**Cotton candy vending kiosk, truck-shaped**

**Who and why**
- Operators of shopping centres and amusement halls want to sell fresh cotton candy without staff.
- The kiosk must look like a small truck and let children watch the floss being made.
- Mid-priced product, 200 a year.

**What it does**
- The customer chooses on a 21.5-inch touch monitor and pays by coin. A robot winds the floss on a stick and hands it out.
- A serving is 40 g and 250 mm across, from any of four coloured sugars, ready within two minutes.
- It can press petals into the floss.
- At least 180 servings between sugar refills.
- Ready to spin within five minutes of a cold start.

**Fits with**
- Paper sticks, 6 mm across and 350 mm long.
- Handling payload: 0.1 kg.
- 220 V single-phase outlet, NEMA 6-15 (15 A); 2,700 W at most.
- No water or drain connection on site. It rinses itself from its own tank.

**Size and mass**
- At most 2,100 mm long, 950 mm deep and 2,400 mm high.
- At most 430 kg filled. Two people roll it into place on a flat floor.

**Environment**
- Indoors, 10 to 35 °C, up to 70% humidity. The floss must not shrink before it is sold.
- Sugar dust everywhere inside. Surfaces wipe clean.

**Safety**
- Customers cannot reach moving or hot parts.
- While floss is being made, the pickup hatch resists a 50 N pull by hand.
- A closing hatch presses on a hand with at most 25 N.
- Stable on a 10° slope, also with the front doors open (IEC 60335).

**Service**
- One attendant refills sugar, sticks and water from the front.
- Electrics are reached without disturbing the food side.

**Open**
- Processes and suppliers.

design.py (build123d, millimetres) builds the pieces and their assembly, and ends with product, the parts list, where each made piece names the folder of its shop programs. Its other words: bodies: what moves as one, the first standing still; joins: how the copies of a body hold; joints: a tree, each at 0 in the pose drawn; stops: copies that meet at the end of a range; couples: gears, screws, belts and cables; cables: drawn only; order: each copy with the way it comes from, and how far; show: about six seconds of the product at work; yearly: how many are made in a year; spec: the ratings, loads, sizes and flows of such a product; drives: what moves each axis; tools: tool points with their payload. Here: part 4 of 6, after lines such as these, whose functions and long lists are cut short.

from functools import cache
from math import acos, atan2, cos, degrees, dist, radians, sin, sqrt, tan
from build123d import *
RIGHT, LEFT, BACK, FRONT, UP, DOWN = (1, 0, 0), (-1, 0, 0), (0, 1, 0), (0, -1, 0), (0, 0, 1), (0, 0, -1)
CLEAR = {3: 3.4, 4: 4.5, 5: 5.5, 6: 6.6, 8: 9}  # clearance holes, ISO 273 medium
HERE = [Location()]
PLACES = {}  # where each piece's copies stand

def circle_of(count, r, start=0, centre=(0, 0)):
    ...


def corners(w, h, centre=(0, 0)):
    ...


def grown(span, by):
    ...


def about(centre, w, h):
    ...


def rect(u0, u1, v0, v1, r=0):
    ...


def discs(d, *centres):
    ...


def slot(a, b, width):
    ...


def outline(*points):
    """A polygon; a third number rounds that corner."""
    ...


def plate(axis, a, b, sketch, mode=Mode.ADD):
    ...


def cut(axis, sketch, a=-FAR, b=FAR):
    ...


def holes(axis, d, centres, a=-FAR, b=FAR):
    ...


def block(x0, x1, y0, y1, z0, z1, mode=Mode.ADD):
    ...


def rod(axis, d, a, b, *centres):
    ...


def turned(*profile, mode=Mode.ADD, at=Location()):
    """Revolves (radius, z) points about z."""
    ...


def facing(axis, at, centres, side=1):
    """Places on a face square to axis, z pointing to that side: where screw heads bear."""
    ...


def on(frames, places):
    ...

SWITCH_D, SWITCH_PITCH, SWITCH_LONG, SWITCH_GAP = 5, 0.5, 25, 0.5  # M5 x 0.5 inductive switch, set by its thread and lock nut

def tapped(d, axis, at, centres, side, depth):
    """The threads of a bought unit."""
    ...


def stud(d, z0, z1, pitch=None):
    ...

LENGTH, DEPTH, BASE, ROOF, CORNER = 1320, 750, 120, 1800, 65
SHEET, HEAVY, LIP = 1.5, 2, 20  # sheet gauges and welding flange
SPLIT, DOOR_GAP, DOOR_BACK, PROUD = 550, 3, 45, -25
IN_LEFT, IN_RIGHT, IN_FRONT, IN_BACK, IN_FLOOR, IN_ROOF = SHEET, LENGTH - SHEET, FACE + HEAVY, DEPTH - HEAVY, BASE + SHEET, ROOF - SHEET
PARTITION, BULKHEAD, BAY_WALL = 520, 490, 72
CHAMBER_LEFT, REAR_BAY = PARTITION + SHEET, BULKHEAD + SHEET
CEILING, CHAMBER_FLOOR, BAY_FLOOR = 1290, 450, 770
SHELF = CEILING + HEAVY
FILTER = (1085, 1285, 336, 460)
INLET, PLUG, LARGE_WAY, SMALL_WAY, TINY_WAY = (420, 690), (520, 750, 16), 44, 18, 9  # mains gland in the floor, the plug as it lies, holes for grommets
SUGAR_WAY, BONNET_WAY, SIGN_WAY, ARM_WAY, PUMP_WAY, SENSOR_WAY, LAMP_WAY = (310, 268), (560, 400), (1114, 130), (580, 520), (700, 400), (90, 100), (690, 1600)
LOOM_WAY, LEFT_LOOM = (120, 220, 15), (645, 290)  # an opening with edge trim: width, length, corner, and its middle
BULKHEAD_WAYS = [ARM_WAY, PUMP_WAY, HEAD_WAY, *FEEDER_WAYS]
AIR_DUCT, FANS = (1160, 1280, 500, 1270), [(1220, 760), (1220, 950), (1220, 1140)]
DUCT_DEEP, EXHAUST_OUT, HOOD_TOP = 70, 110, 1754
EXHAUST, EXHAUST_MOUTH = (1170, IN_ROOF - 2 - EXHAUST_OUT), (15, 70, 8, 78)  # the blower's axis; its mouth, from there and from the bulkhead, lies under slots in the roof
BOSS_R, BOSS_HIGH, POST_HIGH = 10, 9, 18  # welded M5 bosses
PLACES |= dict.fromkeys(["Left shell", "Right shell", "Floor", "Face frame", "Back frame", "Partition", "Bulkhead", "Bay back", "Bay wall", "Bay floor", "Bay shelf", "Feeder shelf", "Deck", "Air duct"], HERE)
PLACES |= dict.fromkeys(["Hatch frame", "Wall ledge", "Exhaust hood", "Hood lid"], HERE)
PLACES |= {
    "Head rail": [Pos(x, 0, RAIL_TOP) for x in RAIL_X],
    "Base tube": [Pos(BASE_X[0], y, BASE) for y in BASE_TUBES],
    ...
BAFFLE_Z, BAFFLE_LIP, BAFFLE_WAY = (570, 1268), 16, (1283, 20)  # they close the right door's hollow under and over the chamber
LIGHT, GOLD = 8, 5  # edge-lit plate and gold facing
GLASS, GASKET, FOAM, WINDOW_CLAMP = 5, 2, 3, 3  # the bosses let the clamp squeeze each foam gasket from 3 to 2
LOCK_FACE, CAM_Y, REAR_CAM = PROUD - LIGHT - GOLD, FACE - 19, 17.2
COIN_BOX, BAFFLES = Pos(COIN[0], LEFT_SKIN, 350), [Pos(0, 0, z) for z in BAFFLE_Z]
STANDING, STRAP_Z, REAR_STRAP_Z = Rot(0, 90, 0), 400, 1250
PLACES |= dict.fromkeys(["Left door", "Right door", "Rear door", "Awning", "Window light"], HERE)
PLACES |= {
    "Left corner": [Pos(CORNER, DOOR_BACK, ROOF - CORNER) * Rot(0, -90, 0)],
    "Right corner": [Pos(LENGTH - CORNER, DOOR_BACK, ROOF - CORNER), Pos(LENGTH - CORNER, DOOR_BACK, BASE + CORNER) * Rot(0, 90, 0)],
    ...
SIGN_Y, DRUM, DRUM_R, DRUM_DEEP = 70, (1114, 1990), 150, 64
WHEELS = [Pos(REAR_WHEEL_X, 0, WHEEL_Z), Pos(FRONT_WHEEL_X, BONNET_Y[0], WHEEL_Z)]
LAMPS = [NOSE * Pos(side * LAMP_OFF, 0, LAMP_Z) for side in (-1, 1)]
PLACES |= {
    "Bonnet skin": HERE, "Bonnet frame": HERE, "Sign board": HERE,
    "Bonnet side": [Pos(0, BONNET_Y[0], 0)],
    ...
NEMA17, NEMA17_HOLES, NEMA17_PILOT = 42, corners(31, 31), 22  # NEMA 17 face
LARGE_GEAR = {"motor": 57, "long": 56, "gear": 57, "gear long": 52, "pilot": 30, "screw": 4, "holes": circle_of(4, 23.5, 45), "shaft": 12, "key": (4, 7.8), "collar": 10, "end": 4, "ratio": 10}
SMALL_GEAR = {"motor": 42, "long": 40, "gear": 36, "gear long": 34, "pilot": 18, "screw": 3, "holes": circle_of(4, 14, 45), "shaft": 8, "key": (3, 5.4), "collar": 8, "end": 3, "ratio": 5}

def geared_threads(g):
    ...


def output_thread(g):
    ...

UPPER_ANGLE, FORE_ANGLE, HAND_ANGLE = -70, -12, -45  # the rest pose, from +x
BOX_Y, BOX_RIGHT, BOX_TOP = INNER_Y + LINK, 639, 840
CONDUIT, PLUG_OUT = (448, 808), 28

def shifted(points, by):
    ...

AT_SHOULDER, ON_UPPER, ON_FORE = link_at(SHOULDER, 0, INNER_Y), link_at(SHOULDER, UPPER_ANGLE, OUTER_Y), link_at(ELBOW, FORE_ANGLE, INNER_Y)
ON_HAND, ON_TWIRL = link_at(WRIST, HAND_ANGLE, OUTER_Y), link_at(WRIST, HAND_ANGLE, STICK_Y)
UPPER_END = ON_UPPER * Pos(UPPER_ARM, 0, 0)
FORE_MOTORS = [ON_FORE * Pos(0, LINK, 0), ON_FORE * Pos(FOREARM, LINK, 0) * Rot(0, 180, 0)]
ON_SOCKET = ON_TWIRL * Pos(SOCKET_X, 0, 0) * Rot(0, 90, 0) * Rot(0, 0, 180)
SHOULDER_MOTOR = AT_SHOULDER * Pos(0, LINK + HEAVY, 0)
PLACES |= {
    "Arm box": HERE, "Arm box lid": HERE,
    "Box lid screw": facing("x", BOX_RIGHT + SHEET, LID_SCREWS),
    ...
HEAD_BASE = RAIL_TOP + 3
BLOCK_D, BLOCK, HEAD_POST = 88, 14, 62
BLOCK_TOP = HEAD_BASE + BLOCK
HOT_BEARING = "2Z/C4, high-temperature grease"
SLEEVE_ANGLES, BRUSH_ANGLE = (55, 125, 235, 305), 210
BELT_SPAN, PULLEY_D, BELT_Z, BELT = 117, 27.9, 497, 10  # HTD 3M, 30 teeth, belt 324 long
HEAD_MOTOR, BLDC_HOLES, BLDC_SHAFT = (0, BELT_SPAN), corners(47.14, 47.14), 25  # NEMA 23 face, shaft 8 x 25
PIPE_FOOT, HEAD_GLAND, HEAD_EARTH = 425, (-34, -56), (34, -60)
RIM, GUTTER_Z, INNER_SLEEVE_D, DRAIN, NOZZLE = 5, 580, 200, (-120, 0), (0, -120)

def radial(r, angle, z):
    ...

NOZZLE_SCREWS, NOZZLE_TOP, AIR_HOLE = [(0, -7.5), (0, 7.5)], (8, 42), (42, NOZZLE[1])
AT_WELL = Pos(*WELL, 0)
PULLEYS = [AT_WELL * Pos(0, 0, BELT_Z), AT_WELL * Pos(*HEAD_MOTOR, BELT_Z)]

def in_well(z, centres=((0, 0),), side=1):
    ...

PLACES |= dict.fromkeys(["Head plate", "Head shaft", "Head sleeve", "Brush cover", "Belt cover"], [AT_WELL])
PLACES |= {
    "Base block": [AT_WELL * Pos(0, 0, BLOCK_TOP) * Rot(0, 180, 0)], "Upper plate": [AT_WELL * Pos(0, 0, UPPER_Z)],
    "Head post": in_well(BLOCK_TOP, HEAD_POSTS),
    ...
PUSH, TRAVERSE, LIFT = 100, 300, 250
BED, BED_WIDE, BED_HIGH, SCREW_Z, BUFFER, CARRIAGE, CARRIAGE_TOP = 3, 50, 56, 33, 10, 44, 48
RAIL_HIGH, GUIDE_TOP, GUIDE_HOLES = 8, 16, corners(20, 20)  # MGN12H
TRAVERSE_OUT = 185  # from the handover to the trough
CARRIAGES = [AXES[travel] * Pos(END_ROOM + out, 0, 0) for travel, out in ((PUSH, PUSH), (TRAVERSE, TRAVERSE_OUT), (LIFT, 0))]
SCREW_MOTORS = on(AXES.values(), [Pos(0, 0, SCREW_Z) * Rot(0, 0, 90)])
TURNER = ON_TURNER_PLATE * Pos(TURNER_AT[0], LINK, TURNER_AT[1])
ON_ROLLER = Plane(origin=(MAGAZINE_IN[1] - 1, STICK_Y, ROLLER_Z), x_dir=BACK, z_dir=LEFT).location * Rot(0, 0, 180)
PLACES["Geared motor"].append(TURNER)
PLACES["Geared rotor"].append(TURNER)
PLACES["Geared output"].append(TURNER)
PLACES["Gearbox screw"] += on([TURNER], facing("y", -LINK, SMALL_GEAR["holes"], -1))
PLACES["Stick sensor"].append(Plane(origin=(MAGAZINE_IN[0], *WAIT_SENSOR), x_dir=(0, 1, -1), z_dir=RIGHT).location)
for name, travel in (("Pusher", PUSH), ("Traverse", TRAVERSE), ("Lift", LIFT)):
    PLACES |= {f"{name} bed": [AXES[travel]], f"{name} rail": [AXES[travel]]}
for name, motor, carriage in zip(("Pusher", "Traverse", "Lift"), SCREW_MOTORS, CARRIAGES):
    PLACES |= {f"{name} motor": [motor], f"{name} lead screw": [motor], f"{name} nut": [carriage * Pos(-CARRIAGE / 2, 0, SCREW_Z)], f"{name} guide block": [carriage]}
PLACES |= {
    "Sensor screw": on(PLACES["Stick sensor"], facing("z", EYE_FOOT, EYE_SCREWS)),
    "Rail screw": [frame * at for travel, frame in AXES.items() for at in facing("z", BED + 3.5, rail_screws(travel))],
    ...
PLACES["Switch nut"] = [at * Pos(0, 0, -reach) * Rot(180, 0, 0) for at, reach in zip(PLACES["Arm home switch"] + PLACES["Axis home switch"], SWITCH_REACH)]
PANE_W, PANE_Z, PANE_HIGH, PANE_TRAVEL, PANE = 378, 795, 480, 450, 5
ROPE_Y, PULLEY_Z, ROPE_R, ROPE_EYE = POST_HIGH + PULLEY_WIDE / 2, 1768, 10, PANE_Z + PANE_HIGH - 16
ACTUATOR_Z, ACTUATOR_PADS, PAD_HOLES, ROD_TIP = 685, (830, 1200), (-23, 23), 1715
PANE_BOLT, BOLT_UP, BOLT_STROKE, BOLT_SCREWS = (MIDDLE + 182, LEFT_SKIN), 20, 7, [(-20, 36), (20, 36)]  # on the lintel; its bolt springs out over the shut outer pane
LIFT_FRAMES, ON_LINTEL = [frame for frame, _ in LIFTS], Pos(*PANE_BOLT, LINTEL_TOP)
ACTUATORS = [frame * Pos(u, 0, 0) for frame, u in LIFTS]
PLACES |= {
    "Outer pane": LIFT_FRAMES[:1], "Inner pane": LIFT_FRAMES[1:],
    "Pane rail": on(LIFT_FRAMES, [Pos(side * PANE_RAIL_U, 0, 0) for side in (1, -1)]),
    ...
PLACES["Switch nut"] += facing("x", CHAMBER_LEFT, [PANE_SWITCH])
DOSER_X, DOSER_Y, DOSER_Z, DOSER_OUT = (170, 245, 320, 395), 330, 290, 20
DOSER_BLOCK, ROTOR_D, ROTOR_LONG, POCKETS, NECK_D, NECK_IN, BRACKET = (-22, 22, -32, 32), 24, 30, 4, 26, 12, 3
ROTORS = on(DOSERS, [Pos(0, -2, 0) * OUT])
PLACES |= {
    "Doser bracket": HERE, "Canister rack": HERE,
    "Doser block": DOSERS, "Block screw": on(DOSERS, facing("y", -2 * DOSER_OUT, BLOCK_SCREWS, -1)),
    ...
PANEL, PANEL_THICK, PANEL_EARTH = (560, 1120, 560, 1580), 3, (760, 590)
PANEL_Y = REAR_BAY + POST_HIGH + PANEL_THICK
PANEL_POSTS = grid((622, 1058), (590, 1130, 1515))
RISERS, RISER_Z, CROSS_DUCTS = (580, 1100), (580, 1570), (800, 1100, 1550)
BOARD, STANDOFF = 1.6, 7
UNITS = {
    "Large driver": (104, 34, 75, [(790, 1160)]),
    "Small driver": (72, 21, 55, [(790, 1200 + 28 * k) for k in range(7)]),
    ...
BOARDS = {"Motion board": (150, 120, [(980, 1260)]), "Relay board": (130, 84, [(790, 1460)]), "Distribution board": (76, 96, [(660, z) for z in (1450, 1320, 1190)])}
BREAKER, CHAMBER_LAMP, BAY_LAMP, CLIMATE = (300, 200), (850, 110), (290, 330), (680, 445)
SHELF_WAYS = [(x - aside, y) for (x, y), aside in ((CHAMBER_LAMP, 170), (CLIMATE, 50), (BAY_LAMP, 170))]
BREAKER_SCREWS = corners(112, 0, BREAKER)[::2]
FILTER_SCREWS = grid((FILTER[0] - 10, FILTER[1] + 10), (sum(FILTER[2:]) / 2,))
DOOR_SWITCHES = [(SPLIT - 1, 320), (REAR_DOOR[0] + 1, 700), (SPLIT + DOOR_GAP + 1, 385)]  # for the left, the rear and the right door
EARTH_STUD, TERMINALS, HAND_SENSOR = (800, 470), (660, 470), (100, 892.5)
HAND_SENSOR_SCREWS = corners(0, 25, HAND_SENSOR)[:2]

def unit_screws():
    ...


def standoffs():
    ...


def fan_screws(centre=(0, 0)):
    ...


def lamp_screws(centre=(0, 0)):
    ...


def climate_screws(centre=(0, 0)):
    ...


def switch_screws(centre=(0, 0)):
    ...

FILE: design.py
def make_exhaust_blower():
    with BuildPart() as part:
        x0, x1, y0, y1 = grown(EXHAUST_MOUTH, 5)
        plate("y", 0, y0, rect(-68, 68, -68, 68, 8))
        plate("y", y0, y1, discs(2 * x1) + rect(x0, x1, 0, EXHAUST_OUT))
        rod("y", 92, y1, 130)
        holes("y", 98, [(0, 0)], -1, EXHAUST_MOUTH[3])
        cut("z", rect(*EXHAUST_MOUTH), 20)
        holes("y", CLEAR[3], shifted(EXHAUST_SCREWS, (-EXHAUST[0], -EXHAUST[1])))
    return part.part


def make_exhaust_gasket():
    """Drawn free: the roof squeezes it from 3 to 2."""
    with BuildPart() as part:
        plate("z", 0, FOAM, rect(*grown(EXHAUST_MOUTH, 5)) - rect(*EXHAUST_MOUTH))
    return part.part


def make_filter():
    with BuildPart() as part:
        span = (FILTER[0] - 20, FILTER[1] + 20, FILTER[2] - 12, FILTER[3] + 12)
        plate("z", CEILING - 12, CEILING, rect(*span, 5))
        cut("z", Sketch() + [rect(x, x + 12, FILTER[2], FILTER[3]) for x in range(FILTER[0] + 4, FILTER[1] - 12, 20)])
        holes("z", CLEAR[4], FILTER_SCREWS)
    return part.part


def make_hung_unit(long, wide, high, screws):
    """A lamp or sensor that hangs under a shelf by two ears."""
    with BuildPart() as part:
        plate("z", -high, 0, rect(*about((0, 0), long, wide), 4))
        plate("z", -2, 0, slot(*screws, 12))
        holes("z", CLEAR[4], screws)
    return part.part


def make_breaker():
    """Two modules on a 35 mm rail in a small enclosure."""
    with BuildPart() as part:
        plate("z", 0, 130, rect(-46, 46, -35, 35, 5))
        plate("z", 0, 2, slot((-56, 0), (56, 0), 14))
        block(-18, 18, -42, -35, 45, 90)
        block(-14, 14, -52, -42, 66, 74)
        holes("z", CLEAR[4], [(-56, 0), (56, 0)])
    return part.part


def make_door_switch():
    """It sits behind the frame; the shut door holds its plunger in."""
    with BuildPart() as part:
        block(-9, 9, 0, 24, -16, 16)
        plate("y", 0, 2, slot(*switch_screws(), 10))
        rod("y", 6, -HEAVY - DOOR_GAP, 0)
        holes("y", CLEAR[3], switch_screws())
    return part.part


def make_hand_sensor():
    """Looks across the pickup opening and sees a hand by the light that it throws back; its range ends short of the inner pane."""
    with BuildPart() as part:
        block(0, 11, -10, 10, -17, 17)
        holes("x", CLEAR[3], [(0, -12.5), (0, 12.5)])
    return part.part


def make_mains_gland():
    with BuildPart() as part:
        turned((5, -10), (10, -10), (10, 0), (13, 0), (13, 20), (9, 26), (5, 26))
    return part.part


def make_grommet(hole):
    """Its flange lies on z = 0."""
    with BuildPart() as part:
        r = hole / 2
        turned((r - 2.5, 2), (r + 2.5, 2), (r + 2.5, 0), (r + 0.3, 0), (r + 0.3, -3.7), (r - 0.5, -4.5), (r - 2.5, -4.5))
    return part.part


def make_edge_trim():
    """Its flange lies on y = 0."""
    with BuildPart() as part:
        span, r = about((0, 0), LOOM_WAY[1], LOOM_WAY[0]), LOOM_WAY[2]
        plate("y", 0, 2, rect(*grown(span, 4), r + 4))
        plate("y", -4, 0, rect(*grown(span, 0.3), r + 0.3))
        cut("y", rect(*grown(span, -2.5), r - 2.5))
    return part.part


def make_mains_plug():
    with BuildPart() as part:
        plate("z", -PLUG[2], PLUG[2], outline((0, -7, 2), (20, -18, 6), (46, -18, 2), (46, 18, 2), (20, 18, 6), (0, 7, 2)))
        for y in (-6.4, 6.4):
            block(46, 63, y - 3.2, y + 3.2, 3, 4.5)
        rod("x", 4.8, 46, 67, (0, -8))
    return part.part


def make_gland_nut():
    with BuildPart() as part:
        plate("z", 0, 5, outline(*circle_of(6, 15)) - discs(20))
    return part.part


def make_terminal_block():
    with BuildPart() as part:
        block(-36, 36, 0, 20, -16, 16)
        plate("y", 0, 3, slot((-42, 0), (42, 0), 12))
        cut("y", Sketch() + [rect(u - 4, u + 4, v - 5, v + 5) for u in range(-30, 31, 12) for v in (-10, 10)], 12)
        holes("y", CLEAR[3], [(-42, 0), (42, 0)])
    return part.part


def at_rear(y, centres):
    return [Pos(x, y, z) for x, z in centres]


TO_REAR = Rot(0, 180, 0) * Rot(-90, 0, 0)  # a board's parts face the rear door
SWITCH_FRAMES = [Pos(x, y, z) * Rot(0, 0, turn) for (x, z), y, turn in zip(DOOR_SWITCHES, (IN_FRONT, IN_BACK, IN_FRONT), (0, 180, 0))]
EXHAUST_SCREWS = corners(120, 120, EXHAUST)[:3]
TERMINAL_SCREWS = corners(84, 0, TERMINALS)[::2]
PLACES |= {name: at_rear(PANEL_Y, unit[3]) for name, unit in UNITS.items()}
PLACES |= {name: on(at_rear(PANEL_Y + STANDOFF, board[2]), [TO_REAR]) for name, board in BOARDS.items()}
PLACES |= {
    "Electrical panel": HERE, "Filter": HERE,
    "Panel post": facing("y", REAR_BAY, PANEL_POSTS + [EARTH_STUD]), "Panel screw": facing("y", PANEL_Y, PANEL_POSTS),
    "Earth screw": facing("y", REAR_BAY + POST_HIGH, [EARTH_STUD]),
    "Unit screw": facing("y", PANEL_Y + 2, unit_screws()),
    "Standoff": facing("y", PANEL_Y - PANEL_THICK, standoffs()), "Board screw": facing("y", PANEL_Y + STANDOFF + BOARD, standoffs()),
    "Riser duct": at_rear(PANEL_Y, [(x, 0) for x in RISERS]),
    "Cross duct": on(at_rear(PANEL_Y, [(0, z) for z in CROSS_DUCTS]), [Rot(0, 90, 0)]),
    "Heater fan": at_rear(REAR_BAY + DUCT_DEEP, FANS), "Fan screw": facing("y", REAR_BAY + DUCT_DEEP + 4, [p for fan in FANS for p in fan_screws(fan)]),
    "Exhaust blower": at_rear(REAR_BAY, [EXHAUST]), "Exhaust screw": facing("y", REAR_BAY + 3, EXHAUST_SCREWS), "Exhaust gasket": at_rear(REAR_BAY, shifted([EXHAUST], (0, EXHAUST_OUT))),
    "Filter screw": facing("z", CEILING - 12, FILTER_SCREWS, -1),
    "Lamp": [Pos(*CHAMBER_LAMP, CEILING), Pos(*BAY_LAMP, CEILING)], "Climate sensor": [Pos(*CLIMATE, CEILING)],
    "Ceiling screw": facing("z", CEILING - 2, lamp_screws(CHAMBER_LAMP) + lamp_screws(BAY_LAMP) + climate_screws(CLIMATE), -1),
    "Breaker": [Pos(*BREAKER, SHELF)], "Breaker screw": facing("z", SHELF + 2, BREAKER_SCREWS),
    "Door switch": SWITCH_FRAMES, "Switch screw": on(SWITCH_FRAMES, facing("y", 2, switch_screws())),
    "Hand sensor": [Pos(BAY_WALL + SHEET, *HAND_SENSOR)], "Hand sensor screw": facing("x", BAY_WALL + SHEET + 11, HAND_SENSOR_SCREWS),
    "Mains gland": facing("z", BASE, [INLET], -1), "Gland nut": facing("z", IN_FLOOR, [INLET]) + facing("x", BOX_RIGHT - HEAVY, [CONDUIT], -1), "Mains plug": [Pos(PLUG)],
    "Large grommet": facing("y", REAR_BAY, BULKHEAD_WAYS),
    "Small grommet": [*in_well(HEAD_BASE, [HEAD_GLAND]), *facing("z", SHELF, SHELF_WAYS), *facing("x", PARTITION, [SUGAR_WAY], -1),
                      *facing("x", CHAMBER_LEFT, [LAMP_WAY]), *facing("z", BAY_FLOOR, [SENSOR_WAY]), *facing("x", 0, [BONNET_WAY], -1), *facing("z", ROOF, [SIGN_WAY]), *facing("y", SIGN_Y + 3, [DRUM]),
                      *on(LAMPS + WHEELS[::-1], facing("y", SHEET, [(0, 0)])), *on(BAFFLES, facing("z", SHEET, [BAFFLE_WAY]))],
    "Tiny grommet": [AT_WELL * radial(BLOCK_D / 2 + 1.1, BRUSH_ANGLE, BLOCK_TOP + 20), *in_well(GUTTER_Z + SHEET, [AIR_HOLE])],
    "Edge trim": [Pos(CHAMBER_LEFT, *LEFT_LOOM) * Rot(0, 0, -90) * STANDING],
    "Terminal block": at_rear(REAR_BAY, [TERMINALS]), "Terminal screw": facing("y", REAR_BAY + 3, TERMINAL_SCREWS), "Panel earth screw": facing("y", PANEL_Y, [PANEL_EARTH]),
}

# ---------------------------------------------------------------- self-clinching nuts, where a sheet is too thin for a thread
# Sheet, its thickness, thread, the screws, and how thick the part is that they hold.
CLINCHED = [
    ("Bulkhead", SHEET, 3, PLACES["Exhaust screw"] + PLACES["Terminal screw"], 3), ("Bulkhead", SHEET, 3, PLACES["Pump screw"], 4), ("Air duct", SHEET, 3, PLACES["Fan screw"], 4),
    ("Bay wall", SHEET, 3, PLACES["Hand sensor screw"], 11), ("Left door", SHEET, 3, PLACES["Coin screw"], 4 + LIGHT + GOLD), ("Left door", SHEET, 3, PLACES["Lock screw"], 6 + LIGHT + GOLD),
    ("Face frame", HEAVY, 3, PLACES["Switch screw"][:2] + PLACES["Switch screw"][4:], 2), ("Back frame", HEAVY, 3, PLACES["Switch screw"][2:4], 2),
    ("Pickup throat 1", SHEET, 4, PLACES["Lintel screw"][:2], SHEET), ("Pickup throat 2", SHEET, 4, PLACES["Lintel screw"][2:], SHEET),
    ("Throat lintel", SHEET, 3, PLACES["Bolt screw"], 2), ("Doser bracket", BRACKET, 4, PLACES["Block screw"], 2 * DOSER_OUT),
    ("Bay shelf", HEAVY, 4, PLACES["Breaker screw"] + PLACES["Ceiling screw"][2:4], 2), ("Feeder shelf", HEAVY, 4, PLACES["Ceiling screw"][:2] + PLACES["Ceiling screw"][4:], 2),
    ("Feeder shelf", HEAVY, 4, PLACES["Bed screw"][:8] + PLACES["Tool screw"], 3), ("Feeder shelf", HEAVY, 4, PLACES["Filter screw"], 12),
    ("Deck", HEAVY, 4, PLACES["Rim screw"], RIM), ("Arm box", HEAVY, 4, PLACES["Box lid screw"], SHEET), ("Lift column", 3, 4, PLACES["Bed screw"][8:], BED),
    ("Magazine left", 3, 4, PLACES["Magazine screw"][:2], HEAVY), ("Magazine right", 3, 4, PLACES["Magazine screw"][2:], HEAVY),
    ("Head plate", 3, 4, PLACES["Belt cover screw"], SHEET), ("Head plate", 3, 4, PLACES["Head earth screw"], 0), ("Electrical panel", PANEL_THICK, 4, PLACES["Panel earth screw"], 0),
    ("Sign board", 3, 5, PLACES["Sign screw"], SHEET), ("Head rail 1", 3, 6, PLACES["Head rail screw"][:2], 3), ("Head rail 2", 3, 6, PLACES["Head rail screw"][2:], 3),
]
NUTS_IN = {}
for sheet, thick, size, screws, held in CLINCHED:
    nuts = PLACES.setdefault(f"M{size} clinch nut", [])
    NUTS_IN.setdefault(sheet, []).append(f"M{size} clinch nut {len(nuts) + 1}-{len(nuts) + len(screws)}")
    nuts += on(screws, [Pos(0, 0, -held - thick) * Rot(180, 0, 0)])

# ---------------------------------------------------------------- pieces
PINK, BLUE, STEEL, BLACK = "#fb8ac0 paint", "#1569c7 paint", "stainless steel", "black plastic"
CYAN, GILT, WHITE, YELLOW, MAGENTA, LEMON = "#22eaf2 plastic", "#c9a35e plastic", "white plastic", "#ffe224 plastic", "#ee14e0 plastic", "#ecf020 plastic"


def made(folder, material, finish):
    return {"folder": folder, "material": material, "finish": finish}


def bought(name, finish=None, grams=None, **more):
    return {"bought": name} | ({"finish": finish, "grams": grams} if finish else {}) | more


PIECES = {
    "Left shell": made("left_shell", "steel DC01", PINK),
    "Right shell": made("right_shell", "steel DC01", PINK),
    "Floor": made("floor", "steel DC01", PINK),
    "Face frame": made("face_frame", "steel DC01", PINK),
    "Back frame": made("back_frame", "steel DC01", PINK),
    "Partition": made("partition", "steel DC01", PINK),
    "Bulkhead": made("bulkhead", "steel DC01", PINK),
    "Bay back": made("bay_back", "steel DC01", PINK),
    "Bay wall": made("bay_wall", "steel DC01", PINK),
    "Bay floor": made("bay_floor", "steel DC01", PINK),
    "Bay shelf": made("bay_shelf", "steel DC01", PINK),
    "Feeder shelf": made("feeder_shelf", "steel DC01", PINK),
    "Deck": made("deck", "steel DC01", PINK),
    "Air duct": made("air_duct", "steel DC01", PINK),
    "Hatch frame": made("hatch_frame", "mild steel S235", PINK),
    "Wall ledge": made("wall_ledge", "steel DC01", PINK),
    "Exhaust hood": made("exhaust_hood", "steel DC01", PINK),
    "Hood lid": made("hood_lid", "steel DC01", PINK),
    "Head rail": made("head_rail", "mild steel S235", PINK),
    "Base tube": made("base_tube", "mild steel S235", PINK),
    "Cross tube": made("cross_tube", "mild steel S235", PINK),
    "Caster pad": made("caster_pad", "mild steel S235", PINK),
    "Caster": bought("levelling swivel caster 250 kg, wheel 50, height 82", WHITE, 750),
    "Caster screw": bought("ISO4762 M6x12"),
    "Left door": made("left_door", "steel DC01", PINK),
    "Right door": made("right_door", "steel DC01", PINK),
    "Rear door": made("rear_door", "steel DC01", PINK),
    "Awning": made("awning", "steel DC01", "#19b5ea paint"),
    "Window light": made("window_light", "acrylic", CYAN),
    "Left corner": made("left_corner", "mild steel S235", PINK),
    "Right corner": made("right_corner", "mild steel S235", PINK),
    "Frame leaf": made("frame_leaf", "mild steel S235", PINK),
    "Door leaf": made("door_leaf", "mild steel S235", PINK),
    "Hinge pin": made("hinge_pin", "mild steel S235", "steel"),
    "Hinge clip": bought("DIN6799 5"),
    "Hinge washer": bought("NYLON M6"),
    "Door buffer": bought("FOOT 10x3"),
    "Door tongue": made("door_tongue", "steel DC01", PINK),
    "Lock keeper": made("lock_keeper", "mild steel S235", PINK),
    "Lock case": bought("T-handle cabinet lock with quarter-turn cam", "chrome", 160),
    "Lock handle": bought("T-handle cabinet lock with quarter-turn cam", "chrome", 90, threads=tapped(4, "y", CAM_Y - LOCK_FACE + 2.8, [(0, 0)], 1, 9.8)),
    "Lock screw": bought("ISO7380 M3x25"),
    "Coin acceptor": bought("multi-coin acceptor 12 V 0.5 W, face 64 x 124", "chrome", 380),
    "Coin screw": bought("ISO7380 M3x20"),
    "Coin box": made("coin_box", "steel DC01", PINK),
    "Cash tray": bought("plastic tub 114 x 105 x 100", BLACK, 90, material="PP"),
    "Pickup throat": made("pickup_throat", "steel DC01", PINK),
    "Throat lintel": made("throat_lintel", "steel DC01", PINK),
    "Lintel screw": bought("ISO7380 M4x6"),
    "Door baffle": made("door_baffle", "steel DC01", PINK),
    "Door seal": bought("self-adhesive foam strip 12 x 4.5 x 740", "black rubber", 5, material="foam"),
    "Door dog": made("long_boss", "mild steel S235", PINK),
    "Pickup light": made("pickup_light", "acrylic", CYAN),
    "Pickup surround": made("pickup_surround", "acrylic", GILT),
    "Instruction panel": made("instruction_panel", "acrylic", WHITE),
    "Window gasket": made("window_gasket", "foam", "black rubber"),
    "Window glass": bought("toughened glass 642 x 564 x 5", "clear", 4450, material="glass"),
    "Window clamp": made("window_clamp", "mild steel S235", PINK),
    "Short boss": made("short_boss", "mild steel S235", PINK),
    "Window screw": bought("ISO7380 M5x10"),
    "Screen screw": bought("ISO7380 M5x8"),
    "Earth boss": made("short_boss", "mild steel S235", PINK),
    "Strap screw": bought("ISO7380 M5x8"),
    "Rim LED": bought("LED strip 12 V 2 W, 200 x 5", WHITE, 3),
    "Screen light": made("screen_light", "acrylic", CYAN),
    "Screen surround": made("screen_surround", "acrylic", GILT),
    "Touchscreen": bought("open-frame touch monitor 21.5 inch 12 V 25 W", "#1d3a3c plastic", 4600),
    "Port flower": made("port_flower", "acrylic", YELLOW),
    "Speaker": bought("loudspeaker 100 mm 8 ohm 5 W with grille", BLACK, 260),
    "Awning cheek": made("awning_cheek", "acrylic", GILT),
    "Awning screw": bought("ISO7380 M4x10"),
    "Cheek screw": bought("ISO7380 M4x10"),
    "Rear hinge pin": bought("weld-on lift-off hinge 12 x 80", PINK, 38, material="mild steel S235"),
    "Rear hinge socket": bought("weld-on lift-off hinge 12 x 80", PINK, 32, material="mild steel S235"),
    "Rear lock barrel": bought("cam lock 19 with spring clip", "chrome", 25),
    "Rear lock plug": bought("cam lock 19 with spring clip", "chrome", 11, threads=tapped(4, "y", REAR_CAM + 2.8, [(0, 0)], 1, 9.8)),
    "Lock cam": bought("lock cam 36 x 3, square 6", "zinc steel", 17),
    "Cam screw": bought("ISO7380 M4x8"),
    "Bonnet skin": made("bonnet_skin", "steel DC01", PINK),
    "Bonnet frame": made("bonnet_frame", "mild steel S235", PINK),
    "Sign board": made("sign_board", "mild steel S235", "#f4629f paint"),
    "Bonnet side": made("bonnet_side", "steel DC01", PINK),
    "Bonnet far side": made("bonnet_far_side", "steel DC01", PINK),
    "Bonnet screw": bought("ISO7380 M6x8"),
    "Grille frame": made("grille_frame", "acrylic", CYAN),
    "Grille": made("grille", "acrylic", YELLOW),
    "Headlamp bowl": made("headlamp_bowl", "PA12", "#f98bc0 plastic"),
    "Headlamp lens": made("headlamp_lens", "acrylic", YELLOW),
    "Headlamp LED": bought("LED disc lamp 12 V 1 W", WHITE, 12),
    "Lamp bar": made("lamp_bar", "acrylic", MAGENTA),
    "Side marker": made("side_marker", "acrylic", YELLOW),
    "Bumper": made("bumper", "ABS", WHITE),
    "Bumper band": made("bumper_band", "acrylic", YELLOW),
    "Overrider": made("overrider", "acrylic", "#f98bc0 plastic"),
    "Number plate": made("number_plate", "acrylic", "#19b5ea plastic"),
    "Picture frame": made("picture_frame", "acrylic", YELLOW),
    "Picture panel": made("picture_panel", "acrylic", "#f9b7c8 plastic"),
    "Name box": made("name_box", "ABS", "#f98bc0 plastic"),
    "Name plate": made("name_plate", "acrylic", "#3a3038 plastic"),
    "Windscreen": made("windscreen", "acrylic", "clear"),
    "Ornament": made("ornament", "acrylic", MAGENTA),
    "Ornament heart": made("ornament_heart", "acrylic", YELLOW),
    "Side light": made("side_light", "acrylic", CYAN),
    "Side gasket": made("side_gasket", "rubber EPDM", "black rubber"),
    "Side glass": bought("toughened glass 352 x 562 x 5", "clear", 2450, material="glass"),
    "Side surround": made("side_surround", "acrylic", GILT),
    "Wheel back": made("wheel_back", "acrylic", "#d8185a plastic"),
    "Wheel LED": bought("LED disc lamp 12 V 4 W", WHITE, 70),
    "Wheel": made("wheel", "ABS", YELLOW),
    "Mudguard": made("mudguard", "ABS", "#f7149c plastic"),
    "Wheel flower": made("wheel_flower", "acrylic", "#f75df0 plastic"),
    "Wheel hub": made("wheel_hub", "acrylic", YELLOW),
    "Wheel cap": made("wheel_cap", "acrylic", YELLOW),
    "Wheel screw": bought("ISO7380 M5x12"),
    "Upper sign": made("upper_sign", "acrylic", MAGENTA),
    "Lower sign": made("lower_sign", "acrylic", WHITE),
    "Sign arrow": made("sign_arrow", "acrylic", CYAN),
    "Sweet sign": made("sweet_sign", "acrylic", MAGENTA),
    "Candy sign": made("candy_sign", "acrylic", YELLOW),
    "Door flower": made("door_flower", "acrylic", MAGENTA),
    "Flower heart": made("flower_heart", "acrylic", YELLOW),
    "Sign screw": bought("ISO7380 M5x8"),
    "Sign drum": made("sign_drum", "steel DC01", "#e8205f paint"),
    "Drum back": made("drum_back", "steel DC01", "#e8205f paint"),
    "Drum LED": bought("LED disc lamp 12 V 6 W", WHITE, 120),
    "Drum face": made("drum_face", "acrylic", "#e9c4ee plastic"),
    "Drum bezel": made("drum_bezel", "acrylic", "#e8205f plastic"),
    "Drum emblem": made("drum_emblem", "acrylic", WHITE),
    "Horn": made("horn", "ABS", "#ffc21a plastic"),
    "Horn rim": made("horn_rim", "acrylic", MAGENTA),
    "Horn cap": made("horn_cap", "PA12", "#19b5ea plastic"),
    "Horn cone": made("horn_cone", "PA12", WHITE),
    "Horn saddle": made("horn_saddle", "PA12", "#e8205f plastic"),
    "Horn post": made("horn_post", "mild steel S235", "#e8205f paint"),
    "Post foot": made("post_foot", "mild steel S235", "#e8205f paint"),
    "Post screw": bought("ISO7380 M5x8"),
    "Arm box": made("arm_box", "steel DC01", PINK),
    "Arm box lid": made("arm_box_lid", "steel DC01", PINK),
    "Box lid screw": bought("ISO7380 M4x6"),
    "Arm socket": bought("keyed panel socket M20, 19 poles 4 A", BLACK, 22, threads=stud(20, 0, -12) + stud(20, 3, 12)),
    "Arm plug": bought("keyed cable plug M20, 19 poles 4 A, for conduit 12", BLACK, 25, threads=tapped(20, "z", 4, [(0, 0)], -1, 8)),
    "Shoulder motor": bought("NEMA 23 stepper 1.2 N m 2.8 A with planetary gearbox 10:1", BLACK, 1250, threads=geared_threads(LARGE_GEAR)),
    "Shoulder rotor": bought("NEMA 23 stepper 1.2 N m 2.8 A with planetary gearbox 10:1", STEEL, 260),
    "Shoulder output": bought("NEMA 23 stepper 1.2 N m 2.8 A with planetary gearbox 10:1", STEEL, 240, threads=output_thread(LARGE_GEAR)),
    "Shoulder plate": made("shoulder_plate", "aluminium 6061-T6", BLUE),
    "Shoulder screw": bought("ISO10642 M4x16"),
    "Stop pin": bought("ISO2338 6x14"),
    "Arm home switch": bought("inductive home switch M5 x 0.5, 24 V NPN, range 2.5", STEEL, 3, threads=stud(SWITCH_D, 0, -SWITCH_LONG, SWITCH_PITCH)),
    "Upper arm": made("upper_arm", "aluminium 6061-T6", BLUE),
    "Forearm": made("forearm", "aluminium 6061-T6", BLUE),
    "Hand plate": made("hand_plate", "aluminium 6061-T6", BLUE),
    "Shoulder hub": made("shoulder_hub", "aluminium 6061-T6", "aluminium"),
    "Small hub": made("small_hub", "aluminium 6061-T6", "aluminium"),
    "Hub screw": bought("ISO10642 M3x12"),
    "Shoulder cap": made("shoulder_cap", "PA12", LEMON),
    "Elbow cap": made("elbow_cap", "PA12", LEMON),
    "Shoulder end screw": bought("ISO7380 M4x10"),
    "Elbow end screw": bought("ISO7380 M3x10"),
    "Wrist washer": bought("body washer 3.2 x 12 x 1", STEEL, 1),
    "Wrist end screw": bought("ISO7380 M3x8"),
    "Elbow motor": bought("NEMA 17 stepper 0.45 N m 1.7 A with planetary gearbox 10:1", BLACK, 360, threads=geared_threads(SMALL_GEAR)),
    "Elbow rotor": bought("NEMA 17 stepper 0.45 N m 1.7 A with planetary gearbox 10:1", STEEL, 75),
    "Elbow output": bought("NEMA 17 stepper 0.45 N m 1.7 A with planetary gearbox 10:1", STEEL, 65, threads=output_thread(SMALL_GEAR)),
    "Geared motor": bought("NEMA 17 stepper 0.45 N m 1.7 A with planetary gearbox 5:1", BLACK, 360, threads=geared_threads(SMALL_GEAR)),
    "Geared rotor": bought("NEMA 17 stepper 0.45 N m 1.7 A with planetary gearbox 5:1", STEEL, 75),
    "Geared output": bought("NEMA 17 stepper 0.45 N m 1.7 A with planetary gearbox 5:1", STEEL, 65, threads=output_thread(SMALL_GEAR)),
    "Gearbox screw": bought("ISO10642 M3x12"),
    "Motor pod": made("motor_pod", "PA12", LEMON),
    "Pod screw": bought("ISO4762 M3x8"),
    "Twirl mount": made("twirl_mount", "aluminium 6061-T6", BLUE),
    "Mount screw": bought("ISO7380 M3x12"),
    "Twirl motor": bought("NEMA 17 stepper 0.26 N m 1.3 A", BLACK, 170, threads=tapped(3, "y", 0, NEMA17_HOLES, -1, 6)),
    "Twirl rotor": bought("NEMA 17 stepper 0.26 N m 1.3 A", STEEL, 55),
    "Twirl screw": bought("ISO4762 M3x12"),
    "Twirl cover": made("twirl_cover", "PA12", LEMON),
    "Cover screw": bought("ISO7380 M3x10"),
    "Socket": made("socket", "aluminium 6061-T6", BLUE),
    "Socket set screw": bought("ISO4026 M3x5"),
    "Ball plunger": bought("ball plunger M4 x 9 with locking patch, 18 N", STEEL, 0.6, threads=stud(4, 9, 0)),
    "Stick sensor": bought("side-view reflex light sensor 24 V with background suppression", BLACK, 5),
    "Head plate": made("head_plate", "stainless steel 304", STEEL),
    "Head shaft": made("head_shaft", "stainless steel 303", STEEL),
    "Head sleeve": made("head_sleeve", "stainless steel 304", STEEL),
    "Brush cover": made("brush_cover", "stainless steel 304", STEEL),
    "Belt cover": made("belt_cover", "steel DC01", PINK),
    "Base block": made("base_block", "aluminium 6061-T6", "aluminium"),
    "Upper plate": made("upper_plate", "aluminium 6061-T6", "aluminium"),
    "Head post": made("head_post", "aluminium 6061-T6", "aluminium"),
    "Upper post screw": bought("ISO4762 M5x16"),
    "Lower post screw": bought("ISO4762 M5x25"),
    # The head's bearings are pressed in and run hot, so they have shields, C4 clearance and high-temperature grease.
    "Bearing inner ring": bought("BEARING 6001", grade=HOT_BEARING),
    "Bearing outer ring": bought("BEARING 6001", grade=HOT_BEARING),
    "Circlip": bought("circlip DIN 471 12 x 1", "blackened steel", 1, material="spring steel", flexible=True),
    "Spindle pulley": bought("timing pulley HTD 3M 30 teeth, bore 12", "aluminium", 22, threads=tapped(4, "y", -11, [(0, BELT + 6)], -1, 5)),
    "Motor pulley": bought("timing pulley HTD 3M 30 teeth, bore 8, without flanges", "aluminium", 24, threads=tapped(4, "y", -11, [(0, -6)], -1, 7)),
    "Belt": bought("timing belt HTD 3M 324 x 10, 3 mm pitch", "black rubber", 8, material="rubber CR"),
    "Spindle set screw": bought("ISO4026 M4x5"),
    "Pulley set screw": bought("ISO4026 M4x8"),
    "Slip ring": bought("slip ring body, 2 ways, bore 12", "brass", 60),
    "Brush holder": bought("brush holder with 2 sprung carbon brushes", BLACK, 18),
    "Brush screw": bought("ISO7380 M3x8"),
    "Sleeve screw": bought("ISO7380 M3x6", material="stainless steel 304"),
    "Coil former": made("coil_former", "phenolic laminate", "#7a4a22 plastic"),
    "Former screw": bought("ISO7380 M4x25", material="stainless steel 304"),
    "Induction coil": bought("litz induction coil 220 V 2000 W with ferrites and thermocouple, potted in silicone", "copper", 200),
    "Magnetic ring": made("magnetic_ring", "stainless steel 430", STEEL),
    "Ring bolt": bought("ISO4017 M5x40", material="stainless steel 304"),
    "Ring washer": bought("conical spring washer DIN 6796 M5, stainless", STEEL, 0.7, material="stainless spring steel 301"),
    "Head body": made("head_body", "aluminium 6061-T6", "aluminium"),
    "Flange screw": bought("ISO4762 M4x40", material="stainless steel 304"),
    "Flange washer": bought("conical spring washer DIN 6796 M4, stainless", STEEL, 0.4, material="stainless spring steel 301"),
    "Head lid": made("head_lid", "aluminium 6061-T6", "aluminium"),
    "Lid bolt": bought("ISO4017 M4x16", material="stainless steel 304"),
    "Blade": made("blade", "stainless steel 304", STEEL),
    "Blade screw": bought("ISO7380 M4x10", material="stainless steel 304"),
    "Head sensor": bought("temperature probe Pt1000, 3 x 30, to 400 C", STEEL, 1.5),
    "Pipe seal": bought("dry-running rotary seal 6 x 18 x 7, food-grade PTFE lip in a stainless case, to 250 C", WHITE, 4, material="PTFE"),
    "Feed pipe": made("feed_pipe", "stainless steel 304", STEEL),
    "Pipe reducer": bought("push-in reducer for tubes 8 and 6, food grade", WHITE, 6),
    "Pipe holder": made("pipe_holder", "aluminium 6061-T6", "aluminium"),
    "Holder screw": bought("ISO7380 M4x25"),
    "Pipe set screw": bought("ISO4026 M4x5"),
    "Head motor": bought("brushless motor 57 mm 24 V 180 W 0.43 N m 4000 rpm with Hall encoder", BLACK, 760, threads=tapped(4, "z", 0, BLDC_HOLES, 1, 8)),
    "Head rotor": bought("brushless motor 57 mm 24 V 180 W 0.43 N m 4000 rpm with Hall encoder", STEEL, 290),
    "Head motor screw": bought("ISO7380 M4x10"),
    "Belt cover screw": bought("ISO7380 M4x8"),
    "Head earth screw": bought("ISO7380 M4x6"),
    "Head rail screw": bought("ISO7380 M6x10"),
    "Well rim": made("well_rim", "mild steel S235", PINK),
    "Rim screw": bought("ISO10642 M4x10", material="stainless steel 304"),
    "Outer sleeve": made("outer_sleeve", "stainless steel 304", "#2f5562 paint"),
    "Inner sleeve": made("inner_sleeve", "stainless steel 304", "#2f5562 paint"),
    "Well gutter": made("well_gutter", "stainless steel 304", "#2f5562 paint"),
    "Nozzle block": made("nozzle_block", "aluminium 6061-T6", "aluminium"),
    "Nozzle screw": bought("ISO7380 M3x8", material="stainless steel 304"),
    "Spray nozzle": bought("internal-mix spray nozzle M5, 1.0 bore", "brass", 6, threads=stud(5, 0, -3.5)),
    "Tube fitting": bought("push-in fitting M5 for tube 4 with check valve", "#2547c9 plastic", 5, threads=stud(5, 0, -3.5)),
    "Funnel": bought("stainless funnel 60", STEEL, 35, material="stainless steel 304"),
    "Funnel ring": made("funnel_ring", "mild steel S235", PINK),
    "Shaping tool": made("shaping_tool", "stainless steel 304", "#3c5a60 paint"),
    "Tool screw": bought("ISO7380 M4x8", material="stainless steel 304"),
    "Pusher bed": made("pusher_bed", "mild steel S235", "zinc steel"),
    "Pusher rail": bought("profile rail MGN12 x 150 with block MGN12H", STEEL, 97),
    "Traverse bed": made("traverse_bed", "mild steel S235", "zinc steel"),
    "Traverse rail": bought("profile rail MGN12 x 350 with block MGN12H", STEEL, 227),
    "Lift bed": made("lift_bed", "mild steel S235", "zinc steel"),
    "Lift rail": bought("profile rail MGN12 x 300 with block MGN12H", STEEL, 195),
    "Pusher motor": bought("NEMA 17 stepper 0.45 N m 1.7 A with lead screw Tr8x8 x 172 and nut", BLACK, 220, threads=tapped(3, "y", 0, NEMA17_HOLES, -1, 6)),
    "Pusher lead screw": bought("NEMA 17 stepper 0.45 N m 1.7 A with lead screw Tr8x8 x 172 and nut", STEEL, 128),
    "Pusher nut": bought("NEMA 17 stepper 0.45 N m 1.7 A with lead screw Tr8x8 x 172 and nut", "brass", 14),
    "Pusher guide block": bought("profile rail MGN12 x 150 with block MGN12H", STEEL, 54, threads=tapped(3, "z", GUIDE_TOP, GUIDE_HOLES, 1, 4)),
    "Traverse motor": bought("NEMA 17 stepper 0.45 N m 1.7 A with lead screw Tr8x8 x 372 and nut", BLACK, 220, threads=tapped(3, "y", 0, NEMA17_HOLES, -1, 6)),
    "Traverse lead screw": bought("NEMA 17 stepper 0.45 N m 1.7 A with lead screw Tr8x8 x 372 and nut", STEEL, 190),
    "Traverse nut": bought("NEMA 17 stepper 0.45 N m 1.7 A with lead screw Tr8x8 x 372 and nut", "brass", 14),
    "Traverse guide block": bought("profile rail MGN12 x 350 with block MGN12H", STEEL, 54, threads=tapped(3, "z", GUIDE_TOP, GUIDE_HOLES, 1, 4)),
    "Lift motor": bought("NEMA 17 stepper 0.45 N m 1.7 A with lead screw Tr8x8 x 322 and nut", BLACK, 220, threads=tapped(3, "y", 0, NEMA17_HOLES, -1, 6)),
    "Lift lead screw": bought("NEMA 17 stepper 0.45 N m 1.7 A with lead screw Tr8x8 x 322 and nut", STEEL, 174),
    "Lift nut": bought("NEMA 17 stepper 0.45 N m 1.7 A with lead screw Tr8x8 x 322 and nut", "brass", 14),
    "Lift guide block": bought("profile rail MGN12 x 300 with block MGN12H", STEEL, 54, threads=tapped(3, "z", GUIDE_TOP, GUIDE_HOLES, 1, 4)),
    "Sensor screw": bought("ISO7380 M3x8"),
    "Rail screw": bought("ISO4762 M3x6"),
    "Bed screw": bought("ISO7380 M4x8"),
    "Stepper screw": bought("ISO4762 M3x8"),
    "Carriage": made("carriage", "aluminium 6061-T6", "aluminium"),
    "Carriage screw": bought("ISO4762 M3x25"),
    "Nut screw": bought("ISO7380 M3x10"),
    "Screw bush": bought("flanged plain bearing 8 x 10 x 5", "#d9d2a8 plastic", 1, material="acetal (POM)"),
    "Axis home switch": bought("inductive home switch M5 x 0.5, 24 V NPN, range 2.5", STEEL, 3, threads=stud(SWITCH_D, 0, -SWITCH_LONG, SWITCH_PITCH)),
    "Axis buffer": bought("self-adhesive rubber buffer 8 x 10", "black rubber", 1, material="rubber NR"),
    "Home buffer": bought("self-adhesive polyurethane buffer 40 x 10 x 10, 95 Shore A", "black rubber", 5, material="TPU"),
    "Pusher finger": made("pusher_finger", "stainless steel 304", STEEL),
    "Lift column": made("lift_column", "mild steel S235", "zinc steel"),
    "Load screw": bought("ISO7380 M4x10"),
    "Turner plate": made("turner_plate", "aluminium 6061-T6", "aluminium"),
    "Turner screw": bought("ISO7380 M4x12"),
    "Stick holder": made("stick_holder", "aluminium 6061-T6", "aluminium"),
    "Holder set screw": bought("ISO4026 M4x8"),
    "Stick cup": made("stick_cup", "aluminium 6061-T6", "aluminium"),
    "Light plunger": bought("ball plunger M4 x 9 with locking patch, 4 N", STEEL, 0.6, threads=stud(4, 9, 0)),
    "Stick": bought("paper stick 6 x 350", WHITE, 8),
    "Magazine left": made("magazine_left", "stainless steel 304", STEEL),
    "Magazine right": made("magazine_right", "stainless steel 304", STEEL),
    "Magazine front": made("magazine_front", "stainless steel 304", STEEL),
    "Magazine back": made("magazine_back", "stainless steel 304", STEEL),
    "Trough": made("trough", "stainless steel 304", STEEL),
    "Magazine screw": bought("ISO7380 M4x8"),
    "Stick roller": made("stick_roller", "aluminium 6061-T6", "aluminium"),
    "Roller set screw": bought("ISO4026 M4x8"),
    "Roller bearing": made("roller_bearing", "acetal (POM)", WHITE),
    "Roller bearing screw": bought("ISO7380 M3x8"),
    "Stick stock": bought("paper sticks 6 x 350", WHITE, 300, prop=True),
    "Switch nut": bought("ISO4035 M5x0.5"),
    "Outer pane": made("pane", "PC", "#a9dcf0 plastic"),
    "Inner pane": made("pane", "PC", "#8d6c98 plastic"),
    "Pane rail": made("pane_rail", "mild steel S235", PINK),
    "Pane strip": made("pane_strip", "steel DC01", PINK),
    "Strip screw": bought("ISO7380 M4x6"),
    "Weld pad": made("weld_pad", "mild steel S235", PINK),
    "Pulley post": made("long_boss", "mild steel S235", PINK),
    "Rope pulley": bought("rope pulley 23 with ball bearing, bore 5", STEEL, 12),
    "Rope keeper": made("rope_keeper", "galvanised steel DX51D", "zinc steel"),
    "Pane buffer": bought("self-adhesive rubber strip 60 x 6 x 3", "black rubber", 1, material="rubber NR"),
    "Bolt case": bought("solenoid bolt 24 V 8 W, stroke 7, locked by its spring, with bolt contact", STEEL, 130),
    "Pane bolt": bought("solenoid bolt 24 V 8 W, stroke 7, locked by its spring, with bolt contact", STEEL, 20),
    "Bolt screw": bought("ISO7380 M3x6"),
    "Pane switch": bought("inductive home switch M5 x 0.5, 24 V NPN, range 2.5", STEEL, 3, threads=stud(SWITCH_D, 0, -SWITCH_LONG, SWITCH_PITCH)),
    "Pulley screw": bought("ISO7380 M5x20"),

    "Rope post": made("rope_post", "stainless steel 303", STEEL),
    "Actuator": bought("linear actuator 24 V 20 W 100 N, stroke 450, with limit switches and Hall encoder", "aluminium", 1050),
    "Actuator rod": bought("linear actuator 24 V 20 W 100 N, stroke 450, with limit switches and Hall encoder", STEEL, 330),
    "Actuator screw": bought("ISO7380 M4x6"),
    "Doser bracket": made("doser_bracket", "mild steel S235", PINK),
    "Canister rack": made("canister_rack", "steel DC01", PINK),
    "Doser block": made("doser_block", "aluminium 6061-T6", "aluminium"),
    "Block screw": bought("ISO4762 M4x45", material="stainless steel 304"),
    "Pilot ring": made("pilot_ring", "acetal (POM)", WHITE),
    "Doser rotor": made("doser_rotor", "acetal (POM)", WHITE),
    "Rotor set screw": bought("ISO4026 M4x8"),
    "Gear motor": bought("DC gear motor 37 mm 24 V 6 W 30 rpm 0.6 N m with encoder", STEEL, 180),
    "Gear motor shaft": bought("DC gear motor 37 mm 24 V 6 W 30 rpm 0.6 N m with encoder", STEEL, 20),
    "Gear motor screw": bought("ISO7380 M3x6"),
    "Sugar duct": made("sugar_duct", "stainless steel 304", STEEL),
    "Duct set screw": bought("ISO4026 M4x6", material="stainless steel 304"),
    "Duct union": bought("push-in union for tubes 8, food grade", WHITE, 6),
    "Duct inlet": made("duct_inlet", "PA12", WHITE),
    "Sugar blower": bought("high-pressure centrifugal blower 24 V 30 W, 3 kPa", BLACK, 210),
    "Blower screw": bought("ISO7380 M3x8"),
    "Air switch": bought("air pressure switch 24 V", BLACK, 40),
    "Air switch screw": bought("ISO7380 M3x6"),
    "Canister": made("canister", "PP", "#e8ecef plastic"),
    "Canister plug": bought("silicone plug 40", WHITE, 10, material="silicone"),
    "Water tank": bought("water can 20 L", "#4a69b8 plastic", 900, material="HDPE"),
    "Waste bucket": bought("waste water can 9 L", "#8f9bd0 plastic", 480, material="HDPE"),
    "Float switch": bought("float switch 24 V 1 A, opens when full, on a bar for neck 74", BLACK, 20),
    "Water pump": bought("diaphragm dosing pump 24 V 6 W, 100 ml a minute, 2 bar", BLACK, 380),
    "Air pump": bought("diaphragm air pump 24 V 12 W, 8 L a minute, 1 bar", BLACK, 380),
    "Pump screw": bought("ISO7380 M3x8"),
    "Large driver": bought("stepper driver 24 V 4.2 A", BLACK, 280),
    "Small driver": bought("stepper driver 24 V 2.2 A", BLACK, 100),
    "Computer": bought("Android screen computer 12 V 10 W", "#1c2a22 plastic", 160),
    "Main supply": bought("enclosed power supply 220 V to 24 V 350 W with fan", "aluminium", 760),
    "Logic supply": bought("enclosed power supply 220 V to 12 V 100 W", "aluminium", 340),
    "Head driver": bought("brushless driver 24 V 15 A with speed pulse output", BLACK, 200),
    "Solid state relay": bought("solid state relay 220 V 25 A", BLACK, 100),
    "Time switch": bought("time switch 220 V 25 A", WHITE, 300),
    "Induction board": bought("induction heater board 220 V 2000 W with fuse", "#b5952f plastic", 420),
    "Overheat board": bought("thermocouple cut-out board 12 V, 108 to 153 C", "#1c2a22 plastic", 45),
    "Contactor": bought("contactor 2 poles 25 A, coil 12 V", WHITE, 230),
    "Motion board": made("motion_board", "FR4", "#b3201b plastic"),
    "Relay board": made("relay_board", "FR4", "#b3201b plastic"),
    "Distribution board": made("distribution_board", "FR4", "#b3201b plastic"),
    "Electrical panel": made("electrical_panel", "galvanised steel DX51D", "zinc steel"),
    "Filter": bought("washable mesh filter 240 x 174", STEEL, 260),
    "Panel post": made("long_boss", "mild steel S235", PINK),
    "Panel screw": bought("ISO7380 M5x10"),
    "Earth screw": bought("ISO7380 M5x8"),
    "Unit screw": bought("ISO7380 M3x6"),
    "Standoff": bought("STANDOFF M3x10"),
    "Board screw": bought("ISO7380 M3x6"),
    "Riser duct": bought("slotted wiring duct 40 x 50 x 990, self-adhesive", "#6d8aa5 plastic", 420, material="PVC"),
    "Cross duct": bought("slotted wiring duct 40 x 50 x 478, self-adhesive", "#6d8aa5 plastic", 200, material="PVC"),
    "Heater fan": bought("fan 80 mm with PTC block 220 V 100 W, thermostat and thermal fuse", BLACK, 320),
    "Fan screw": bought("ISO7380 M3x8"),
    "Exhaust blower": bought("centrifugal blower 220 V 60 W", STEEL, 1900),
    "Exhaust gasket": made("exhaust_gasket", "foam", "black rubber"),
    "Exhaust screw": bought("ISO7380 M3x6"),
    "Filter screw": bought("ISO7380 M4x16"),
    "Lamp": bought("LED bar lamp 12 V 6 W", WHITE, 90),
    "Climate sensor": bought("temperature and humidity sensor 5 V", WHITE, 20),
    "Ceiling screw": bought("ISO7380 M4x6"),
    "Breaker": bought("main switch and breaker 15 A with 30 mA earth leakage trip, enclosed", WHITE, 420),
    "Breaker screw": bought("ISO7380 M4x6"),
    "Door switch": bought("door interlock switch 12 V 3 A", BLACK, 25),
    "Switch screw": bought("ISO7380 M3x6"),
    "Hand sensor": bought("diffuse light sensor with background suppression, 24 V NPN, range 400", BLACK, 20),
    "Hand sensor screw": bought("ISO7380 M3x16"),
    "Mains gland": bought("cable gland M20 with strain relief", BLACK, 10, threads=stud(20, 0, -10)),
    "Gland nut": bought("lock nut M20 for cable gland", BLACK, 2, threads=tapped(20, "z", 5, [(0, 0)], 1, 5)),
    "Mains plug": bought("mains plug NEMA 6-15P 220 V 15 A", BLACK, 60),
    "Large grommet": bought("rubber grommet for hole 44", "black rubber", 4, material="rubber EPDM"),
    "Small grommet": bought("silicone grommet for hole 18", "black rubber", 1, material="silicone"),
    "Tiny grommet": bought("silicone grommet for hole 9", "black rubber", 0.3, material="silicone"),
    "Edge trim": bought("rubber edge trim for opening 220 x 120", "black rubber", 22, material="rubber EPDM"),
    "Terminal block": bought("covered mains terminal block 6 ways 25 A", BLACK, 60),
    "Terminal screw": bought("ISO7380 M3x6"),
    "Panel earth screw": bought("ISO7380 M4x6"),
    "M3 clinch nut": bought("CLINCH M3"),
    "M4 clinch nut": bought("CLINCH M4"),
    "M5 clinch nut": bought("CLINCH M5"),
    "M6 clinch nut": bought("CLINCH M6"),
}


def copies(name, piece):
    return [place * piece for place in PLACES[name]]


def each(*names):
    """Copies by name: "Blade" is all of them, "Blade 2" the second, "Blade 1-2" a run."""
    found = []
    for name in (n for text in names for n in text.split(", ")):
        piece, _, run = name.rpartition(" ")
        first, last = (1, len(PLACES[name])) if name in PLACES else (int(run.split("-")[0]), int(run.split("-")[-1]))
        found += [f"{name if name in PLACES else piece}-{k}" for k in range(first, last + 1)]
    return found


# ---------------------------------------------------------------- bodies and joints
WHEEL_PARTS = "Wheel back {0}, Wheel LED {0}, Wheel {0}, Mudguard {0}, Wheel flower {0}, Wheel hub {0}, Wheel cap {0}"
BODIES = {
    "frame": each("Floor"),
    "right door": each("Right door, Right corner, Door leaf 1-3, Door tongue, Window light, Window gasket, Window glass, Window clamp, Short boss, Window screw, Screen screw, Screen light",
                       "Screen surround, Touchscreen, Port flower, Speaker, Awning, Awning cheek, Awning screw, Cheek screw, Wheel screw 1-3, Sweet sign, Candy sign, Door flower, Flower heart",
                       "Earth boss 1, Strap screw 1, Rim LED 1-4, Door baffle, Small grommet 14-16", WHEEL_PARTS.format(1)),
    "left door": each("Left door, Left corner, Door leaf 4-6, Lock case, Lock screw, Coin acceptor, Coin screw, Coin box, Pickup light, Pickup surround, Instruction panel",
                      "Pane rail 1-2, Pane strip 1-4, Strip screw 1-8, Weld pad 1-4, Pulley post 1-2, Rope pulley 1-2, Pulley screw 1-2, Actuator 1, Actuator screw 1-4",
                      "Earth boss 2, Strap screw 2, Rim LED 5-6, Cash tray, Pickup throat, Throat lintel, Lintel screw, Rope keeper 1-2, Pane buffer 1, Bolt case, Bolt screw",
                      *NUTS_IN["Left door"], *NUTS_IN["Pickup throat 1"], *NUTS_IN["Pickup throat 2"], *NUTS_IN["Throat lintel"]),
    "pane bolt": each("Pane bolt"),
    "lock": each("Lock handle, Lock cam 1, Cam screw 1"),
    "rear door": each("Rear door, Rear hinge socket, Rear lock barrel, Door dog, Earth boss 3, Strap screw 3"),
    "rear lock": each("Rear lock plug, Lock cam 2, Cam screw 2"),
    "upper arm": each("Upper arm, Shoulder output, Shoulder hub, Small hub 1, Hub screw 1-6, Shoulder cap, Elbow cap, Shoulder end screw, Elbow end screw, Elbow output"),
    "forearm": each("Forearm, Stop pin 3-4, Arm home switch 2-3, Switch nut 2-3, Elbow motor, Geared motor 1, Gearbox screw 1-8, Motor pod, Pod screw"),
    "hand": each("Hand plate, Small hub 2, Hub screw 7-9, Geared output 1, Wrist washer, Wrist end screw, Twirl mount, Mount screw, Twirl motor, Twirl screw, Twirl cover, Cover screw, Stick sensor 1, Sensor screw 1-2"),
    "socket": each("Socket, Twirl rotor, Socket set screw, Ball plunger"),
    "shoulder rotor": each("Shoulder rotor"), "elbow rotor": each("Elbow rotor"), "wrist rotor": each("Geared rotor 1"), "turner rotor": each("Geared rotor 2"),
    "head": each("Head shaft, Bearing inner ring, Circlip, Spindle pulley, Spindle set screw, Slip ring, Magnetic ring, Ring bolt, Head body, Flange screw, Head lid, Lid bolt, Blade, Blade screw, Pipe seal, Head sensor",
                 "Ring washer, Flange washer"),
    "head rotor": each("Head rotor, Motor pulley, Pulley set screw"),
    "pusher": each("Pusher guide block, Pusher nut, Carriage 1, Carriage screw 1-4, Nut screw 1-2, Pusher finger, Load screw 1-4"),
    "traverse": each("Traverse guide block, Traverse nut, Carriage 2, Carriage screw 5-8, Nut screw 3-4, Lift column, Load screw 5-8, Lift bed, Lift rail, Lift motor, Rail screw 7-9, Bed screw 9-12",
                     "Stepper screw 9-12, Screw bush 3, Axis home switch 3, Switch nut 6, Axis buffer 3, Home buffer 3", *NUTS_IN["Lift column"]),
    "lift": each("Lift guide block, Lift nut, Carriage 3, Carriage screw 9-12, Nut screw 5-6, Turner plate, Turner screw, Geared motor 2, Gearbox screw 9-12, Axis home switch 4, Switch nut 7"),
    "turner": each("Geared output 2, Stick holder, Holder set screw, Stick cup, Light plunger, Stick"),
    "pusher screw": each("Pusher lead screw"), "traverse screw": each("Traverse lead screw"), "lift screw": each("Lift lead screw"),
    "stick roller": each("Stick roller, Roller set screw, Gear motor shaft 5"),
    "outer rod": each("Actuator rod 1"), "outer pane": each("Outer pane, Rope post 1"),
    "inner rod": each("Actuator rod 2"), "inner pane": each("Inner pane, Rope post 2"),
    **{f"doser {k}": each(f"Doser rotor {k}, Rotor set screw {k}, Gear motor shaft {k}") for k in range(1, 5)},
}


def joint(kind, name, carrier, moves, place, axis, span=None, **more):
    at = tuple(place.position) if isinstance(place, Location) else place
    return {"name": name, "type": kind, "on": carrier, "moves": moves, "at": at, "axis": axis} | ({"range": span} if span else {}) | more


def hinge(*words, **more):
    return joint("hinge", *words, **more)


def slide(*words, **more):
    return joint("slide", *words, **more)


ELBOW_BENT, WRIST_BENT, SWING = FORE_ANGLE - UPPER_ANGLE, HAND_ANGLE - FORE_ANGLE, 120
REAR_SWING = 162
JOINTS = [
    hinge("shoulder", "frame", "upper arm", ON_UPPER, FRONT, (0, 180), after={"inner rod": PANE_TRAVEL, "wrist": 100}),
    hinge("elbow", "upper arm", "forearm", UPPER_END, FRONT, (-SWING - ELBOW_BENT, SWING - ELBOW_BENT), after={"inner rod": PANE_TRAVEL, "wrist": 100, "shoulder": 120}),
    hinge("wrist", "forearm", "hand", ON_HAND, FRONT, (-SWING - WRIST_BENT, SWING - WRIST_BENT)),
    hinge("twirl", "hand", "socket", ON_SOCKET, (cos(radians(HAND_ANGLE)), 0, sin(radians(HAND_ANGLE)))),
    hinge("shoulder rotor", "frame", "shoulder rotor", SHOULDER_MOTOR, FRONT),
    hinge("elbow rotor", "forearm", "elbow rotor", FORE_MOTORS[0], FRONT),
    hinge("wrist rotor", "forearm", "wrist rotor", FORE_MOTORS[1], FRONT),
    # The head turns clockwise, seen from above: the blades' low edges lead, and blow the threads up to the stick.
    hinge("head", "frame", "head", PULLEYS[0], DOWN),
    hinge("head rotor", "frame", "head rotor", PULLEYS[1], DOWN),
    slide("pusher", "frame", "pusher", CARRIAGES[0], LEFT, (0, PUSH)),
    slide("traverse", "frame", "traverse", CARRIAGES[1], RIGHT, (TRAVERSE_OUT - TRAVERSE, TRAVERSE_OUT)),
    slide("lift", "traverse", "lift", CARRIAGES[2], DOWN, (0, LIFT)),
    hinge("turner", "lift", "turner", TURNER, FRONT, (0, 90), after={"traverse": TRAVERSE_OUT - TRAVERSE}),
    hinge("pusher screw", "frame", "pusher screw", SCREW_MOTORS[0], RIGHT),
    hinge("traverse screw", "frame", "traverse screw", SCREW_MOTORS[1], LEFT),
    hinge("lift screw", "traverse", "lift screw", SCREW_MOTORS[2], UP),
    hinge("turner rotor", "lift", "turner rotor", TURNER, FRONT),
    hinge("stick roller", "frame", "stick roller", ON_ROLLER, LEFT),
    *[hinge(f"doser {k}", "frame", f"doser {k}", place, FRONT) for k, place in enumerate(ROTORS, 1)],
    # A pane rises on its rope and shuts by its own weight of 11 N, and the hand sensor sends the outer one up again; shut, that one is bolted.
    slide("pane bolt", "left door", "pane bolt", ON_LINTEL * Pos(0, 30, BOLT_UP), BACK, (0, BOLT_STROKE)),
    slide("outer rod", "left door", "outer rod", ACTUATORS[0] * Pos(0, ROPE_Y, ROD_TIP), DOWN, (0, PANE_TRAVEL), after={"pane bolt": BOLT_STROKE}),
    slide("outer pane", "left door", "outer pane", LIFT_FRAMES[0] * Pos(0, 3, ROPE_EYE), UP, (0, PANE_TRAVEL), after={"pane bolt": BOLT_STROKE}),
